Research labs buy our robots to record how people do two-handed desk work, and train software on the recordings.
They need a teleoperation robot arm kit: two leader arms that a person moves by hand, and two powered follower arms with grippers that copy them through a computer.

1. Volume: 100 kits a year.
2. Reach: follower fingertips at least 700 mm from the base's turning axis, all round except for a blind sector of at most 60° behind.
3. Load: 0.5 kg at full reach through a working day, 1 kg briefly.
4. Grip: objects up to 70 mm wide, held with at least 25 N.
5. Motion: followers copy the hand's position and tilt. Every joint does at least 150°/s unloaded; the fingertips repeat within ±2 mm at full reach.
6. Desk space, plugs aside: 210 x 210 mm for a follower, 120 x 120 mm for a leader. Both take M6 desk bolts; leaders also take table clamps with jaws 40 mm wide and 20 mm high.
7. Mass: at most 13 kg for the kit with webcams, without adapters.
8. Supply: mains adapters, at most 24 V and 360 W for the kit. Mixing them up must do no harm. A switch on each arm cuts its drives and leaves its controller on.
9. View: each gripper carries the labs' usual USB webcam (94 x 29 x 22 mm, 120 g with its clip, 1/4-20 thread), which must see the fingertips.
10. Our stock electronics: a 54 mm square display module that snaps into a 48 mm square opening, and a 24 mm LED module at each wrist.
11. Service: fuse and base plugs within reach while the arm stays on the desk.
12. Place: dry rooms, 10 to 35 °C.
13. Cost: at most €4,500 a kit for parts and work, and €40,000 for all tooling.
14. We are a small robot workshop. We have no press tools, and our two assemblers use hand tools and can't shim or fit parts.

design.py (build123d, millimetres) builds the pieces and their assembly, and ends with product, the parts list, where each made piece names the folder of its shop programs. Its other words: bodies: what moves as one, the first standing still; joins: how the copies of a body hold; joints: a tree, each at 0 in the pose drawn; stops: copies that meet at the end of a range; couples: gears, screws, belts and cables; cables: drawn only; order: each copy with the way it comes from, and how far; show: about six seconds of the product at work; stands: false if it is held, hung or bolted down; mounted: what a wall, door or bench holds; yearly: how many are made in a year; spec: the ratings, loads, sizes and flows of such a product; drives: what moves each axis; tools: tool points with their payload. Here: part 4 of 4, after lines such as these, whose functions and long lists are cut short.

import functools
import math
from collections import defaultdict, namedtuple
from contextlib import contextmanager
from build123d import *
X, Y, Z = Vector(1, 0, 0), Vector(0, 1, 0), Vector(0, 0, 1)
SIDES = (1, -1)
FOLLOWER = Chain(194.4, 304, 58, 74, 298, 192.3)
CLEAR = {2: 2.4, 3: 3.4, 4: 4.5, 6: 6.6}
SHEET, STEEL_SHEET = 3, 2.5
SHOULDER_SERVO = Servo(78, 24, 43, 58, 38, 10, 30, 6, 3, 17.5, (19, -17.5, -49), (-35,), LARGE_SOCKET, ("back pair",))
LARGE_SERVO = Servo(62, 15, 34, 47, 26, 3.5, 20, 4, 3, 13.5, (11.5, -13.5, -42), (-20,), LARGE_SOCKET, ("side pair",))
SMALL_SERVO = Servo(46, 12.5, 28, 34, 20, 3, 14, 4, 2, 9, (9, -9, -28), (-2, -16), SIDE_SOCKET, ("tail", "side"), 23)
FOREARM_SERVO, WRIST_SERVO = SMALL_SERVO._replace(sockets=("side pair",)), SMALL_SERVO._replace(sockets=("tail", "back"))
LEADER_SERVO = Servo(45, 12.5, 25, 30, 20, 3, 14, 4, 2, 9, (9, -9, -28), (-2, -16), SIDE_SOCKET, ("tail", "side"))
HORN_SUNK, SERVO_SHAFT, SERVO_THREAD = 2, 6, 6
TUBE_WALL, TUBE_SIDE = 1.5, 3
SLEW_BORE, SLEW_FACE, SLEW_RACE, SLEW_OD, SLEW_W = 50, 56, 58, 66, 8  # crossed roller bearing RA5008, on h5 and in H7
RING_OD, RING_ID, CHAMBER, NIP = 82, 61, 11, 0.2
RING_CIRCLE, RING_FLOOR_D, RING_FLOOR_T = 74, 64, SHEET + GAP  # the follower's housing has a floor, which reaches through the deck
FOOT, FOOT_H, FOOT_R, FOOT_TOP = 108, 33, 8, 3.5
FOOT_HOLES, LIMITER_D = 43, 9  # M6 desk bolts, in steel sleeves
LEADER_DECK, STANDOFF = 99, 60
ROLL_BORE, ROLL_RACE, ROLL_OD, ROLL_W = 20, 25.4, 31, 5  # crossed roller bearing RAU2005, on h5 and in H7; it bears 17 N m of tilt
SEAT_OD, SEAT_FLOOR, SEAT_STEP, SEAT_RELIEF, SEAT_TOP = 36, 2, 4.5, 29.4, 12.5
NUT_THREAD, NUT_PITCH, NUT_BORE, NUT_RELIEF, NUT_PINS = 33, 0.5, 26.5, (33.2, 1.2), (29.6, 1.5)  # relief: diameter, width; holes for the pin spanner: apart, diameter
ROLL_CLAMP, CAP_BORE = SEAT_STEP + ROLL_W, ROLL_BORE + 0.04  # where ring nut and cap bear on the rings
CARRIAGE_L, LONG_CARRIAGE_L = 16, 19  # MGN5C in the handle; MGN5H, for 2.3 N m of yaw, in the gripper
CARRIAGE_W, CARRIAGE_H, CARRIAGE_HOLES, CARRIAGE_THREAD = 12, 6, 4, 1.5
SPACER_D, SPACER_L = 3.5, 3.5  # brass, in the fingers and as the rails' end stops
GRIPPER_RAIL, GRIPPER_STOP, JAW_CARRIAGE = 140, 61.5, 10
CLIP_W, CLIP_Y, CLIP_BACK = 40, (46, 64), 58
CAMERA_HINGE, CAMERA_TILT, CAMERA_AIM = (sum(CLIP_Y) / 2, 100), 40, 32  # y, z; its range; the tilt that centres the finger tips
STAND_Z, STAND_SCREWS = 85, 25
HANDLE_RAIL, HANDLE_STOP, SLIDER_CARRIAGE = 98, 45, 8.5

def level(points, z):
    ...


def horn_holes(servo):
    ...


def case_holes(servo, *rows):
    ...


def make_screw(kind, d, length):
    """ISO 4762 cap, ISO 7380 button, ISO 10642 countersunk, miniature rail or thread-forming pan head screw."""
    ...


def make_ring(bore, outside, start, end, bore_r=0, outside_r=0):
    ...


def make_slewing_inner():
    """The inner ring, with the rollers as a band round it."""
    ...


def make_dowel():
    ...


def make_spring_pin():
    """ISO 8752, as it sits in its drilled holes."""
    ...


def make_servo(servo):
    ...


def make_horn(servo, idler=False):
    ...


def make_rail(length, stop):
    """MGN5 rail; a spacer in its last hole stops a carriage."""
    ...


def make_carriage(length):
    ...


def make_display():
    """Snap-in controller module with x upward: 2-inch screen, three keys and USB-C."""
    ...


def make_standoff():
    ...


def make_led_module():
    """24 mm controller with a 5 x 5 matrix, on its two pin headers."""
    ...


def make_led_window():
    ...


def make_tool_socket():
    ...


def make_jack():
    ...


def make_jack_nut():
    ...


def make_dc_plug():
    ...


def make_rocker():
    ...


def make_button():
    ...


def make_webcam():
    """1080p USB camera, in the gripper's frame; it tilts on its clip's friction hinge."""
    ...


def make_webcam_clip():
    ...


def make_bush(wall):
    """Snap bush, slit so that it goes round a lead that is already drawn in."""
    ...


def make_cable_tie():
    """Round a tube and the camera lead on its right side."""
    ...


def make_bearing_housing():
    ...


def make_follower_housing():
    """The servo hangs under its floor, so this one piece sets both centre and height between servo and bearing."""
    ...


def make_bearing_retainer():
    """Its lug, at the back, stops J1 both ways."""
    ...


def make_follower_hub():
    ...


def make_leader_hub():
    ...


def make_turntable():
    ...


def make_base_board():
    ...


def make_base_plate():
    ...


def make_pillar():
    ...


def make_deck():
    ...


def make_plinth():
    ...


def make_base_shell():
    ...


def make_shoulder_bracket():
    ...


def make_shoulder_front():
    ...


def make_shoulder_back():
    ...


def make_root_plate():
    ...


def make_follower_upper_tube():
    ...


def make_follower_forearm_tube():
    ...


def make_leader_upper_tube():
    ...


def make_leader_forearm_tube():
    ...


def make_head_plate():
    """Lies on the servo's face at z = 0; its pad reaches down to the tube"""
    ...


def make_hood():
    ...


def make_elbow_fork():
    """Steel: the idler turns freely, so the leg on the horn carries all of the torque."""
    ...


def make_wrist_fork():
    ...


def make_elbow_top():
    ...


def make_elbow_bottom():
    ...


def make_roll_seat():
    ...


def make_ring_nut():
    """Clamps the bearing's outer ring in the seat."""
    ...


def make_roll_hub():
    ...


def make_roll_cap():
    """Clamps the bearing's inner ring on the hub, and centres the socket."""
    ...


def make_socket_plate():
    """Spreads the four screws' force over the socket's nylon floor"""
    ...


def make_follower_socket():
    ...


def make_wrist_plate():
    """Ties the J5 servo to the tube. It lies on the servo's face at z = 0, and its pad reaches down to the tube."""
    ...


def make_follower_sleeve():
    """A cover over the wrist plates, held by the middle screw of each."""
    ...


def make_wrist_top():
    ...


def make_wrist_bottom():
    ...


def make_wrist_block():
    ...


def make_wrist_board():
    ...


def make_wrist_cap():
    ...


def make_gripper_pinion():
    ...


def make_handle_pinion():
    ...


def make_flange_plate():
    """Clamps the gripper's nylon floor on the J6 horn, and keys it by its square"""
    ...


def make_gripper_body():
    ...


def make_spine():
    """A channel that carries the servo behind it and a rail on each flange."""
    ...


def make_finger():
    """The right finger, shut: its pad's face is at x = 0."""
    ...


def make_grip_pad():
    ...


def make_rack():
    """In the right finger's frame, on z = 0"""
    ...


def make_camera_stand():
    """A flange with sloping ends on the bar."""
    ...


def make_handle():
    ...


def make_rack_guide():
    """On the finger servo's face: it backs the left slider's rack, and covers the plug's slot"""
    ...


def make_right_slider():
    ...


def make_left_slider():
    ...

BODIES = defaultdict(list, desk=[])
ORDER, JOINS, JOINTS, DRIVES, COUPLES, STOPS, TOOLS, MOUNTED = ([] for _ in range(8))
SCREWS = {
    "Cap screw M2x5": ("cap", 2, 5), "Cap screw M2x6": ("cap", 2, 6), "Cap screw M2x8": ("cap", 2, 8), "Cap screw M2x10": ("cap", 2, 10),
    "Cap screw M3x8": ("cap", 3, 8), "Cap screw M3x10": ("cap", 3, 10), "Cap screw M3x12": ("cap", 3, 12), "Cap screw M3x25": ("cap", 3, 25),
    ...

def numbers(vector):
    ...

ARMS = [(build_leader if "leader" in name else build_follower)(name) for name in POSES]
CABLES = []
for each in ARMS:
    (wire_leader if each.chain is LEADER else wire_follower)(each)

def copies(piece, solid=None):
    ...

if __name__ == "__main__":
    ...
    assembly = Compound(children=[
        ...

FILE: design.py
        *copies("Wrist block", make_wrist_block()),  # Wrist block
        *copies("Handle", make_handle()),  # Handle
        *copies("Rack guide", make_rack_guide()),  # Rack guide
        *copies("Right finger slider", make_right_slider()),  # Right finger slider
        *copies("Left finger slider", make_left_slider()),  # Left finger slider
        *copies("Plinth", make_plinth()),  # Plinth
        *copies("Base shell", make_base_shell()),  # Base shell
        *copies("Shoulder front cover", make_shoulder_front()),  # Shoulder front cover
        *copies("Shoulder back cover", make_shoulder_back()),  # Shoulder back cover
        *copies("Head hood", make_hood()),  # Head hood
        *copies("Elbow top cover", make_elbow_top()),  # Elbow top cover
        *copies("Elbow bottom cover", make_elbow_bottom()),  # Elbow bottom cover
        *copies("Follower socket", make_follower_socket()),  # Follower socket
        *copies("Follower sleeve", make_follower_sleeve()),  # Follower sleeve
        *copies("Wrist top cover", make_wrist_top()),  # Wrist top cover
        *copies("Wrist bottom cover", make_wrist_bottom()),  # Wrist bottom cover
        *copies("Gripper body", make_gripper_body()),  # Gripper body
        *copies("Finger", make_finger()),  # Finger
        *copies("Camera stand", make_camera_stand()),  # Camera stand
        *copies("Wrist cap", make_wrist_cap()),  # Wrist cap
        *copies("Leader upper tube", make_leader_upper_tube()),  # Leader upper tube
        *copies("Leader forearm tube", make_leader_forearm_tube()),  # Leader forearm tube
        *copies("Follower upper tube", make_follower_upper_tube()),  # Follower upper tube
        *copies("Follower forearm tube", make_follower_forearm_tube()),  # Follower forearm tube
        *copies("Bearing housing", make_bearing_housing()),  # Bearing housing
        *copies("Follower bearing housing", make_follower_housing()),  # Follower bearing housing
        *copies("Bearing retainer", make_bearing_retainer()),  # Bearing retainer
        *copies("Leader hub", make_leader_hub()),  # Leader hub
        *copies("Follower hub", make_follower_hub()),  # Follower hub
        *copies("Turntable", make_turntable()),  # Turntable
        *copies("Base plate", make_base_plate()),  # Base plate
        *copies("Pillar", make_pillar()),  # Pillar
        *copies("Deck", make_deck()),  # Deck
        *copies("Shoulder bracket", make_shoulder_bracket()),  # Shoulder bracket
        *copies("Root plate", make_root_plate()),  # Root plate
        *copies("Head plate", make_head_plate()),  # Head plate
        *copies("Elbow fork", make_elbow_fork()),  # Elbow fork
        *copies("Wrist fork", make_wrist_fork()),  # Wrist fork
        *copies("Roll seat", make_roll_seat()),  # Roll seat
        *copies("Roll hub", make_roll_hub()),  # Roll hub
        *copies("Roll cap", make_roll_cap()),  # Roll cap
        *copies("Ring nut", make_ring_nut()),  # Ring nut
        *copies("Wrist plate", make_wrist_plate()),  # Wrist plate
        *copies("Flange plate", make_flange_plate()),  # Flange plate
        *copies("Socket plate", make_socket_plate()),  # Socket plate
        *copies("Handle pinion", make_handle_pinion()),  # Handle pinion
        *copies("Gripper pinion", make_gripper_pinion()),  # Gripper pinion
        *copies("Gripper spine", make_spine()),  # Gripper spine
        *copies("Rack", make_rack()),  # Rack
        *copies("Grip pad", make_grip_pad()),  # Grip pad
        *copies("Base board", make_base_board()),  # Base board
        *copies("Wrist board", make_wrist_board()),  # Wrist board
        *copies("Shoulder servo", make_servo(SHOULDER_SERVO)),  # Shoulder servo
        *copies("Shoulder servo horn", make_horn(SHOULDER_SERVO)),  # Shoulder servo horn
        *copies("Large servo", make_servo(LARGE_SERVO)),  # Large servo
        *copies("Large servo horn", make_horn(LARGE_SERVO)),  # Large servo horn
        *copies("Elbow servo", make_servo(LARGE_SERVO)),  # Elbow servo
        *copies("Elbow servo twin horn", make_horn(LARGE_SERVO, True)),  # Elbow servo twin horn
        *copies("Small servo", make_servo(SMALL_SERVO)),  # Small servo
        *copies("Small servo horn", make_horn(SMALL_SERVO)),  # Small servo horn
        *copies("Forearm servo", make_servo(FOREARM_SERVO)),  # Forearm servo
        *copies("Forearm servo horn", make_horn(FOREARM_SERVO)),  # Forearm servo horn
        *copies("Wrist servo", make_servo(WRIST_SERVO)),  # Wrist servo
        *copies("Wrist servo twin horn", make_horn(WRIST_SERVO, True)),  # Wrist servo twin horn
        *copies("Leader servo", make_servo(LEADER_SERVO)),  # Leader servo
        *copies("Leader servo horn", make_horn(LEADER_SERVO)),  # Leader servo horn
        *copies("Leader servo twin horn", make_horn(LEADER_SERVO, True)),  # Leader servo twin horn
        *copies("Finger servo", make_servo(LEADER_SERVO)),  # Finger servo
        *copies("Finger servo horn", make_horn(LEADER_SERVO)),  # Finger servo horn
        *copies("Slewing bearing inner ring", make_slewing_inner()),  # Slewing bearing inner ring
        *copies("Slewing bearing outer ring", make_ring(SLEW_RACE, SLEW_OD, 0, SLEW_W, outside_r=0.5)),  # Slewing bearing outer ring
        *copies("Roll bearing inner ring", make_ring(ROLL_BORE, ROLL_RACE - 0.1, 0, ROLL_W, bore_r=0.15)),  # Roll bearing inner ring
        *copies("Roll bearing outer ring", make_ring(ROLL_RACE, ROLL_OD, 0, ROLL_W, outside_r=0.15)),  # Roll bearing outer ring
        *copies("Gripper rail", make_rail(GRIPPER_RAIL, GRIPPER_STOP)),  # Gripper rail
        *copies("Handle rail", make_rail(HANDLE_RAIL, HANDLE_STOP)),  # Handle rail
        *copies("Rail carriage", make_carriage(CARRIAGE_L)),  # Rail carriage
        *copies("Long rail carriage", make_carriage(LONG_CARRIAGE_L)),  # Long rail carriage
        *copies("Display module", make_display()),  # Display module
        *copies("Standoff", make_standoff()),  # Standoff
        *copies("LED module", make_led_module()),  # LED module
        *copies("LED matrix", make_led_window()),  # LED matrix
        *copies("Tool socket", make_tool_socket()),  # Tool socket
        *copies("Supply socket 24 V", make_jack()),  # Supply socket 24 V
        *copies("Supply socket 12 V", make_jack()),  # Supply socket 12 V
        *copies("Socket nut", make_jack_nut()),  # Socket nut
        *copies("Supply plug 24 V", make_dc_plug()),  # Supply plug 24 V
        *copies("Supply plug 12 V", make_dc_plug()),  # Supply plug 12 V
        *copies("Drive switch", make_rocker()),  # Drive switch
        *copies("Button", make_button()),  # Button
        *copies("Webcam", make_webcam()),  # Webcam
        *copies("Webcam clip", make_webcam_clip()),  # Webcam clip
        *copies("Cable tie", make_cable_tie()),  # Cable tie
        *copies("Cable bush", make_bush(SHEET)),  # Cable bush
        *copies("Short cable bush", make_bush(TUBE_WALL)),  # Short cable bush
        *copies("Long cable bush", make_bush(RING_FLOOR_T)),  # Long cable bush
        *copies("Dowel", make_dowel()),  # Dowel
        *copies("Spring washer M4", make_ring(4.3, 9, 0, 1)),  # Spring washer M4
        *copies("Washer M3", make_ring(3.2, 7, 0, 0.5)),  # Washer M3
        *copies("Spring pin", make_spring_pin()),  # Spring pin
        *copies("Bolt sleeve", make_ring(CLEAR[6], LIMITER_D, 0, FOOT_TOP, outside_r=0.4)),  # Bolt sleeve
        *copies("Spacer", make_ring(2.2, SPACER_D, 0, SPACER_L)),  # Spacer
        *copies("Insert M2", make_ring(2, 3, -4, 0)),  # Insert M2
        *copies("Tripod screw", make_screw("cap", 6.35, 9.5)),  # Tripod screw
        *copies("Cap screw M2x5"),  # Cap screw M2x5
        *copies("Cap screw M2x6"),  # Cap screw M2x6
        *copies("Cap screw M2x8"),  # Cap screw M2x8
        *copies("Cap screw M2x10"),  # Cap screw M2x10
        *copies("Cap screw M3x8"),  # Cap screw M3x8
        *copies("Cap screw M3x10"),  # Cap screw M3x10
        *copies("Cap screw M3x12"),  # Cap screw M3x12
        *copies("Cap screw M3x25"),  # Cap screw M3x25
        *copies("Cap screw M4x16"),  # Cap screw M4x16
        *copies("Cap screw M4x10"),  # Cap screw M4x10
        *copies("Button screw M2x6"),  # Button screw M2x6
        *copies("Button screw M3x6"),  # Button screw M3x6
        *copies("Button screw M3x8"),  # Button screw M3x8
        *copies("Button screw M3x18"),  # Button screw M3x18
        *copies("Button screw M3x20"),  # Button screw M3x20
        *copies("Countersunk screw M3x8"),  # Countersunk screw M3x8
        *copies("Countersunk screw M3x25"),  # Countersunk screw M3x25
        *copies("Countersunk screw M3x30"),  # Countersunk screw M3x30
        *copies("Countersunk screw M4x12"),  # Countersunk screw M4x12
        *copies("Rail screw M2x6"),  # Rail screw M2x6
        *copies("Rail screw M2x10"),  # Rail screw M2x10
        *copies("Tapping screw 2.2x6.5"),  # Tapping screw 2.2x6.5
        *copies("Tapping screw 2.2x9.5"),  # Tapping screw 2.2x9.5
        *copies("Tapping screw 2.9x9.5"),  # Tapping screw 2.9x9.5
        *copies("Tapping screw 2.9x13"),  # Tapping screw 2.9x13
    ])


# ---------------------------------------------------------------- the product

DARK, BLUE, LIGHT = "#2f3a44 plastic", "#33455a plastic", "#8a989f plastic"
BARE, SILVER, BLACK = "aluminium", "silver anodised aluminium", "black anodised aluminium"
MACHINED, BENT, EXTRUDED = "aluminium 6061-T6", "aluminium 5052-H32", "aluminium 6063-T6"
STANDARDS = {"cap": "ISO4762 M", "button": "ISO7380 M", "countersunk": "ISO10642 M", "tapping": "TAPPING "}

MADE = {
    "Foot": ("foot", "ABS", LIGHT),
    "Column": ("column", "ABS", BLUE),
    "Shoulder frame": ("shoulder_frame", "PA12", DARK),
    "Shoulder cap": ("shoulder_cap", "PA12", DARK),
    "Root cheek": ("root_cheek", "PA12", DARK),
    "Leader head": ("leader_head", "PA12", DARK),
    "Elbow block": ("elbow_block", "PA12", DARK),
    "Leader socket": ("leader_socket", "PA12", DARK),
    "Leader sleeve": ("leader_sleeve", "PA12", DARK),
    "Wrist block": ("wrist_block", "PA12", DARK),
    "Handle": ("handle", "PA12", DARK),
    "Rack guide": ("rack_guide", "PA12", DARK),
    "Right finger slider": ("right_slider", "PA12", DARK),
    "Left finger slider": ("left_slider", "PA12", DARK),
    "Plinth": ("plinth", "ABS", LIGHT),
    "Base shell": ("base_shell", "ABS", LIGHT),
    "Shoulder front cover": ("shoulder_front", "PA12", DARK),
    "Shoulder back cover": ("shoulder_back", "PA12", DARK),
    "Head hood": ("hood", "PA12", DARK),
    "Elbow top cover": ("elbow_top", "PA12", DARK),
    "Elbow bottom cover": ("elbow_bottom", "PA12", DARK),
    "Follower socket": ("follower_socket", "PA12", DARK),
    "Follower sleeve": ("follower_sleeve", "PA12", DARK),
    "Wrist top cover": ("wrist_top", "PA12", DARK),
    "Wrist bottom cover": ("wrist_bottom", "PA12", DARK),
    "Gripper body": ("gripper_body", "PA12", DARK),
    "Finger": ("finger", "PA12", DARK),
    "Camera stand": ("camera_stand", "PA12", DARK),
    "Wrist cap": ("wrist_cap", "PA12", DARK),
    "Leader upper tube": ("leader_upper_tube", EXTRUDED, SILVER),
    "Leader forearm tube": ("leader_forearm_tube", EXTRUDED, SILVER),
    "Follower upper tube": ("follower_upper_tube", EXTRUDED, SILVER),
    "Follower forearm tube": ("follower_forearm_tube", EXTRUDED, SILVER),
    "Bearing housing": ("bearing_housing", MACHINED, BARE),
    "Follower bearing housing": ("follower_housing", MACHINED, BARE),
    "Bearing retainer": ("bearing_retainer", MACHINED, BLACK),
    "Leader hub": ("leader_hub", MACHINED, BARE),
    "Follower hub": ("follower_hub", MACHINED, BARE),
    "Turntable": ("turntable", MACHINED, BLACK),
    "Base plate": ("base_plate", MACHINED, BARE),
    "Pillar": ("pillar", MACHINED, BARE),
    "Deck": ("deck", MACHINED, BARE),
    "Shoulder bracket": ("shoulder_bracket", BENT, BLACK),
    "Root plate": ("root_plate", MACHINED, BLACK),
    "Head plate": ("head_plate", MACHINED, BARE),
    "Elbow fork": ("elbow_fork", "structural steel S355", "blackened steel"),
    "Wrist fork": ("wrist_fork", BENT, BLACK),
    "Roll seat": ("roll_seat", MACHINED, BLACK),
    "Roll hub": ("roll_hub", MACHINED, BARE),
    "Roll cap": ("roll_cap", MACHINED, BARE),
    "Ring nut": ("ring_nut", "free-cutting steel 11SMnPb30", "blackened steel"),
    "Wrist plate": ("wrist_plate", MACHINED, BARE),
    "Flange plate": ("flange_plate", "structural steel S355", "blackened steel"),
    "Socket plate": ("socket_plate", MACHINED, BARE),
    "Handle pinion": ("handle_pinion", "acetal (POM)", "black plastic"),
    "Gripper pinion": ("gripper_pinion", "brass C360", "nickel"),
    "Gripper spine": ("spine", MACHINED, BARE),
    "Rack": ("rack", MACHINED, SILVER),
    "Grip pad": ("grip_pad", "rubber NBR", "black rubber"),
    "Base board": ("base_board", "FR4", "#1d6b35 plastic"),
    "Wrist board": ("wrist_board", "FR4", "#1d6b35 plastic"),
}


def tapped(d, start, way, depth):
    return {"male": False, "d": d, "pitch": {2: 0.4, 3: 0.5, 6.35: 1.27, NUT_THREAD: NUT_PITCH}[d], "from": list(start), "to": numbers(Vector(start) + way * depth)}


def servo_pieces(title, servo, name, grams, horns):
    """A bought servo's case and its outputs, with their tapped holes."""
    back, horn_grams = -servo.high, round(grams / 12)
    case = [tapped(servo.screw, p, way, SERVO_THREAD) for z, way in ((0, -Z), (back, Z)) for p in level(case_holes(servo, 0, 1, 2), z)]
    case += [tapped(servo.screw, (side * servo.thick / 2, y, back / 2), -X * side, SERVO_THREAD) for side in SIDES for y in servo.side_rows]
    faces = [(servo.horn_h, -Z), (back - servo.horn_h, Z)]
    pieces = {title: {"bought": name, "material": MACHINED, "finish": "black paint", "grams": grams - horn_grams, "threads": case}}
    for horn in horns:
        threads = [tapped(3, p, way, servo.horn_h + HORN_SUNK) for z, way in faces[:1 + ("twin" in horn)] for p in level(horn_holes(servo), z)]
        pieces[f"{title} {horn}"] = {"bought": name, "material": MACHINED, "finish": BARE, "grams": horn_grams, "threads": threads}
    return pieces


def unit(name, material, finish, grams, **more):
    return {"bought": name, "material": material, "finish": finish, "grams": grams, **more}


def screw(kind, d, length):
    """Every machine screw is bought with a nylon locking patch, which the standards' names leave out"""
    if kind == "rail" or (kind, d) == ("button", 2):
        title, high = ("miniature low-head", 0.6) if kind == "rail" else ("button head socket", 1.3)
        return unit(f"{title} screw M{d} x {length}, head 3.5 x {high}", "bolt steel 23MnB4", "blackened steel", 0.2, threads=[{**tapped(d, (0, 0, 0), -Z, length), "male": True}])
    return {"bought": f"{STANDARDS[kind]}{d}x{length}", "finish": "blackened steel"}


SLEWING, ROLL = "crossed roller bearing RA5008 50x66x8", "crossed roller bearing RAU2005 20x31x5"
RAIL, LONG_RAIL = (f"miniature profile rail MGN5 with {carriage} carriage" for carriage in ("MGN5C", "MGN5H"))
LEDS, WEBCAM = "ESP32 module 24 mm with 5 x 5 LED matrix, 5 V 0.5 W", "USB camera 1080p on a clip with a friction hinge, 5 V 1.5 W"
GEARED_DOWN = "RS-485 bus servo 24 V, 6.4 N m stall, 285 deg/s, brushless, steel gears, 12-bit magnetic encoder, 46 x 28 x 34"
CARRIAGE_THREADS = [tapped(2, (0, side * CARRIAGE_HOLES, CARRIAGE_H), -Z, CARRIAGE_THREAD) for side in SIDES]
BOUGHT = {
    **servo_pieces("Shoulder servo", SHOULDER_SERVO, "RS-485 bus servo 24 V, 19.6 N m stall, 180 deg/s, brushless, steel gears, 12-bit magnetic encoder, 78 x 43 x 58", 450, ["horn"]),
    **servo_pieces("Large servo", LARGE_SERVO, "RS-485 bus servo 24 V, 8.3 N m stall, brushless, steel gears, 12-bit magnetic encoder, 62 x 34 x 47", 215, ["horn"]),
    **servo_pieces("Elbow servo", LARGE_SERVO, "RS-485 bus servo 24 V, 19.6 N m stall, 180 deg/s, brushless, steel gears, 12-bit magnetic encoder, 62 x 34 x 47", 240, ["twin horn"]),
    **servo_pieces("Small servo", SMALL_SERVO, "RS-485 bus servo 24 V, 4.4 N m stall, brushless, steel gears, 12-bit magnetic encoder, 46 x 28 x 34", 95, ["horn"]),
    **servo_pieces("Forearm servo", FOREARM_SERVO, f"{GEARED_DOWN}, side sockets", 95, ["horn"]),
    **servo_pieces("Wrist servo", WRIST_SERVO, f"{GEARED_DOWN}, tail and back sockets", 95, ["twin horn"]),
    **servo_pieces("Leader servo", LEADER_SERVO, "RS-485 bus servo 12 V, 2.9 N m stall, steel gears, 12-bit magnetic encoder, 45 x 25 x 30", 55, ["horn", "twin horn"]),
    **servo_pieces("Finger servo", LEADER_SERVO, "RS-485 bus servo 12 V, 0.9 N m stall, low ratio for light back-driving, 12-bit magnetic encoder, 45 x 25 x 30", 50, ["horn"]),
    "Slewing bearing inner ring": unit(SLEWING, "bearing steel 100Cr6", "steel", 37),
    "Slewing bearing outer ring": unit(SLEWING, "bearing steel 100Cr6", "steel", 43),
    "Roll bearing inner ring": unit(ROLL, "bearing steel 100Cr6", "steel", 7),
    "Roll bearing outer ring": unit(ROLL, "bearing steel 100Cr6", "steel", 8),
    "Gripper rail": unit(LONG_RAIL, "stainless steel 420", "steel", 17),
    "Handle rail": unit(RAIL, "stainless steel 420", "steel", 12),
    "Rail carriage": unit(RAIL, "stainless steel 420", "steel", 4, threads=CARRIAGE_THREADS),
    "Long rail carriage": unit(LONG_RAIL, "stainless steel 420", "steel", 5, threads=CARRIAGE_THREADS),
    "Display module": unit("snap-in ESP32 controller module 54 mm with 2-inch display, three keys and USB-C, 5 V 1 W", "PC", "black plastic", 48),
    "Standoff": unit("hexagon standoff M3 x 60, tapped at both ends", "brass C360", "brass", 12, threads=[tapped(3, (0, 0, 0), Z, 10), tapped(3, (0, 0, STANDOFF), -Z, 10)]),
    "LED module": unit(LEDS, "PC", "grey plastic", 6),
    "LED matrix": unit(LEDS, "PC", "#19e06a plastic", 1),
    "Tool socket": unit("JST GH six-way socket with its plug, 1 A", "PA6", "white plastic", 1),
    "Supply socket 24 V": {"bought": "JACK 5.5x2.1"},
    "Supply socket 12 V": {"bought": "JACK 5.5x2.5"},  # its thicker pin keeps the 24 V plug out
    "Socket nut": {"bought": "ISO4035 M8x1"},
    "Supply plug 24 V": unit("barrel plug 5.5 x 2.1 of the mains adapter, 24 V 5 A", "PVC", "black plastic", 6),
    "Supply plug 12 V": unit("barrel plug 5.5 x 2.5 of the mains adapter, 12 V 5 A", "PVC", "black plastic", 6),
    "Drive switch": unit("snap-in rocker switch 19 x 13, 10 A", "PA6", "black plastic", 5),
    "Button": unit("snap-in push button 7 mm, 24 V 0.1 A", "PA6", "black plastic", 2),
    "Webcam": unit(WEBCAM, "ABS", "black plastic", 70),
    "Webcam clip": unit(WEBCAM, "ABS", "black plastic", 50, threads=[tapped(6.35, (0, CLIP_Y[0], STAND_Z), Y, 8)]),
    "Tripod screw": unit("socket cap screw 1/4-20 UNC x 3/8", "bolt steel 23MnB4", "blackened steel", 5, threads=[{**tapped(6.35, (0, 0, 0), -Z, 9.5), "male": True}]),
    "Cable tie": unit("cable tie 2.5 x 150", "PA6", "black plastic", 0.4, flexible=True),
    "Cable bush": unit("slit snap bush for a 12 mm hole in a 3 mm wall", "PA6", "black plastic", 0.3),
    "Short cable bush": unit("slit snap bush for a 12 mm hole in a 1.5 mm wall", "PA6", "black plastic", 0.2),
    "Long cable bush": unit("slit snap bush for a 12 mm hole in a 3.3 mm wall", "PA6", "black plastic", 0.3),
    "Spring pin": unit("slotted spring pin ISO 8752 3 x 6", "spring steel", "blackened steel", 0.2),
    "Bolt sleeve": unit("knurled compression limiter for M6, 9 x 6.6 x 3.5", "mild steel S235", "zinc steel", 0.8),
    "Dowel": {"bought": "ISO2338 3x6"},
    "Spring washer M4": unit("conical spring washer DIN 6796 M4", "spring steel", "blackened steel", 0.4),
    "Washer M3": {"bought": "ISO7089 M3"},
    "Spacer": unit("knurled brass spacer 3.5 x 2.2 x 3.5", "brass C360", "brass", 0.2),
    "Insert M2": {"bought": "INSERT M2x4"},
    **{piece: screw(*sizes) for piece, sizes in SCREWS.items()},
}
THREADS = {
    "Roll seat": {"threads": [tapped(NUT_THREAD, (0, 0, SEAT_TOP), -Z, SEAT_TOP - ROLL_CLAMP + NIP - NUT_RELIEF[1])]},
    "Ring nut": {"threads": [{**tapped(NUT_THREAD, (0, 0, 0), Z, SEAT_TOP - ROLL_CLAMP), "male": True}]},
}


def together(angles, opening):
    move = {}
    for arm in ARMS:
        hand = 1 if "right" in arm.name else -1
        for k, (angle, drawn) in enumerate(zip(angles, arm.pose.angles), 1):
            move[f"{arm.name} J{k}"] = angle * (hand if k in (1, 4, 6) else 1) - drawn
        grip = next(joint for joint in JOINTS if joint["moves"] == arm.body("pinion"))
        move[grip["name"]] = grip["range"][0] + opening * (grip["range"][1] - grip["range"][0])
        if arm.chain is FOLLOWER:
            move[f"{arm.name} camera"] = CAMERA_AIM  # set once, by hand
    return move


product = {
    "name": "Teleoperation robot arm kit: two leader arms and two follower arms with parallel grippers",
    "yearly": 100,
    "pieces": {**{piece: {"folder": folder, "material": material, "finish": finish, **THREADS.get(piece, {})} for piece, (folder, material, finish) in MADE.items()}, **BOUGHT},
    "bodies": BODIES,
    "joins": JOINS,
    "joints": JOINTS,
    "stops": STOPS,
    "couples": COUPLES,
    "drives": DRIVES,
    "tools": TOOLS,
    # Supply rails, for each arm:
    #   follower: 24 V 5 A from its adapter; leader: 12 V 5 A from its adapter; by barrel socket to the base board (5 A fuse in a holder, reverse guard, clamp)
    #   servo rail: the same volts, with a clamp of its own, through the drive switch, which cuts all eight servos and leaves the controller on
    #   5 V 1 A from the base board's converter for the display module, which also runs on its USB lead; 5 V 0.3 A from the wrist board's for the LED module
    #   the wrist board takes the servo rail through a 0.75 A resettable fuse at its inlet, and passes it on to the 1 A tool socket
    # A follower's currents: each J2 and J3 motor takes 0.19 A for 1 N m, J4 and J5 0.3 A, so 3.8 A in all while it lifts 0.5 kg at full reach, and 1.2 A from the rail to hold it there.
    # The drivers' limits are 2.2 A for each J2 and J3 servo, 1.3 A for J4 and J5, and 0.45 A for the gripper. The adapter can't give every peak at once:
    # the controller reads all eight currents in each bus cycle, and slows the move to keep their sum under 4.5 A.
    # Each servo has its own driver and encoder. One four-core bus lead chains base board, J1, both J2, J3, J4, J5 and J6, with one plug in each socket.
    # On a follower, thin leads go on from J6 to the wrist board and from there to the gripper. On a leader, the bus lead goes on from J6 to the finger servo,
    # and the wrist board hangs on a thin branch, so that no motor's current passes its plug.
    # A leader's button and grip switch go to the LED module's inputs by the tool socket. Display module and webcam each have a USB lead to the computer.
    "cables": CABLES,
    "order": ORDER,
    "show": [
        {"move": together((8, 8, 10, 0, 45, 0), 0.95), "seconds": 1.2},
        {"move": together((8, 24, 28, 0, 30, 0), 0.95), "seconds": 0.8},
        {"move": together((8, 24, 28, 0, 30, 0), 0.3), "seconds": 0.5},
        {"move": together((-12, -20, 5, 70, -35, 80), 0.3), "seconds": 1.5},
        {"move": together((-12, 20, 30, 0, 35, -30), 0.3), "seconds": 1.4},
        {"move": together((-12, 20, 30, 0, 35, -30), 0.95), "seconds": 0.6},
    ],
    "stands": False,
    "mounted": MOUNTED,  # each base is held to the desk by the user's M6 bolts or clamps, which are left out
    # Volts are the followers'; the leaders take 12, and the watts are all four adapters'
    "spec": {"grams": 10710, "volts": 24, "watts": 360},
}
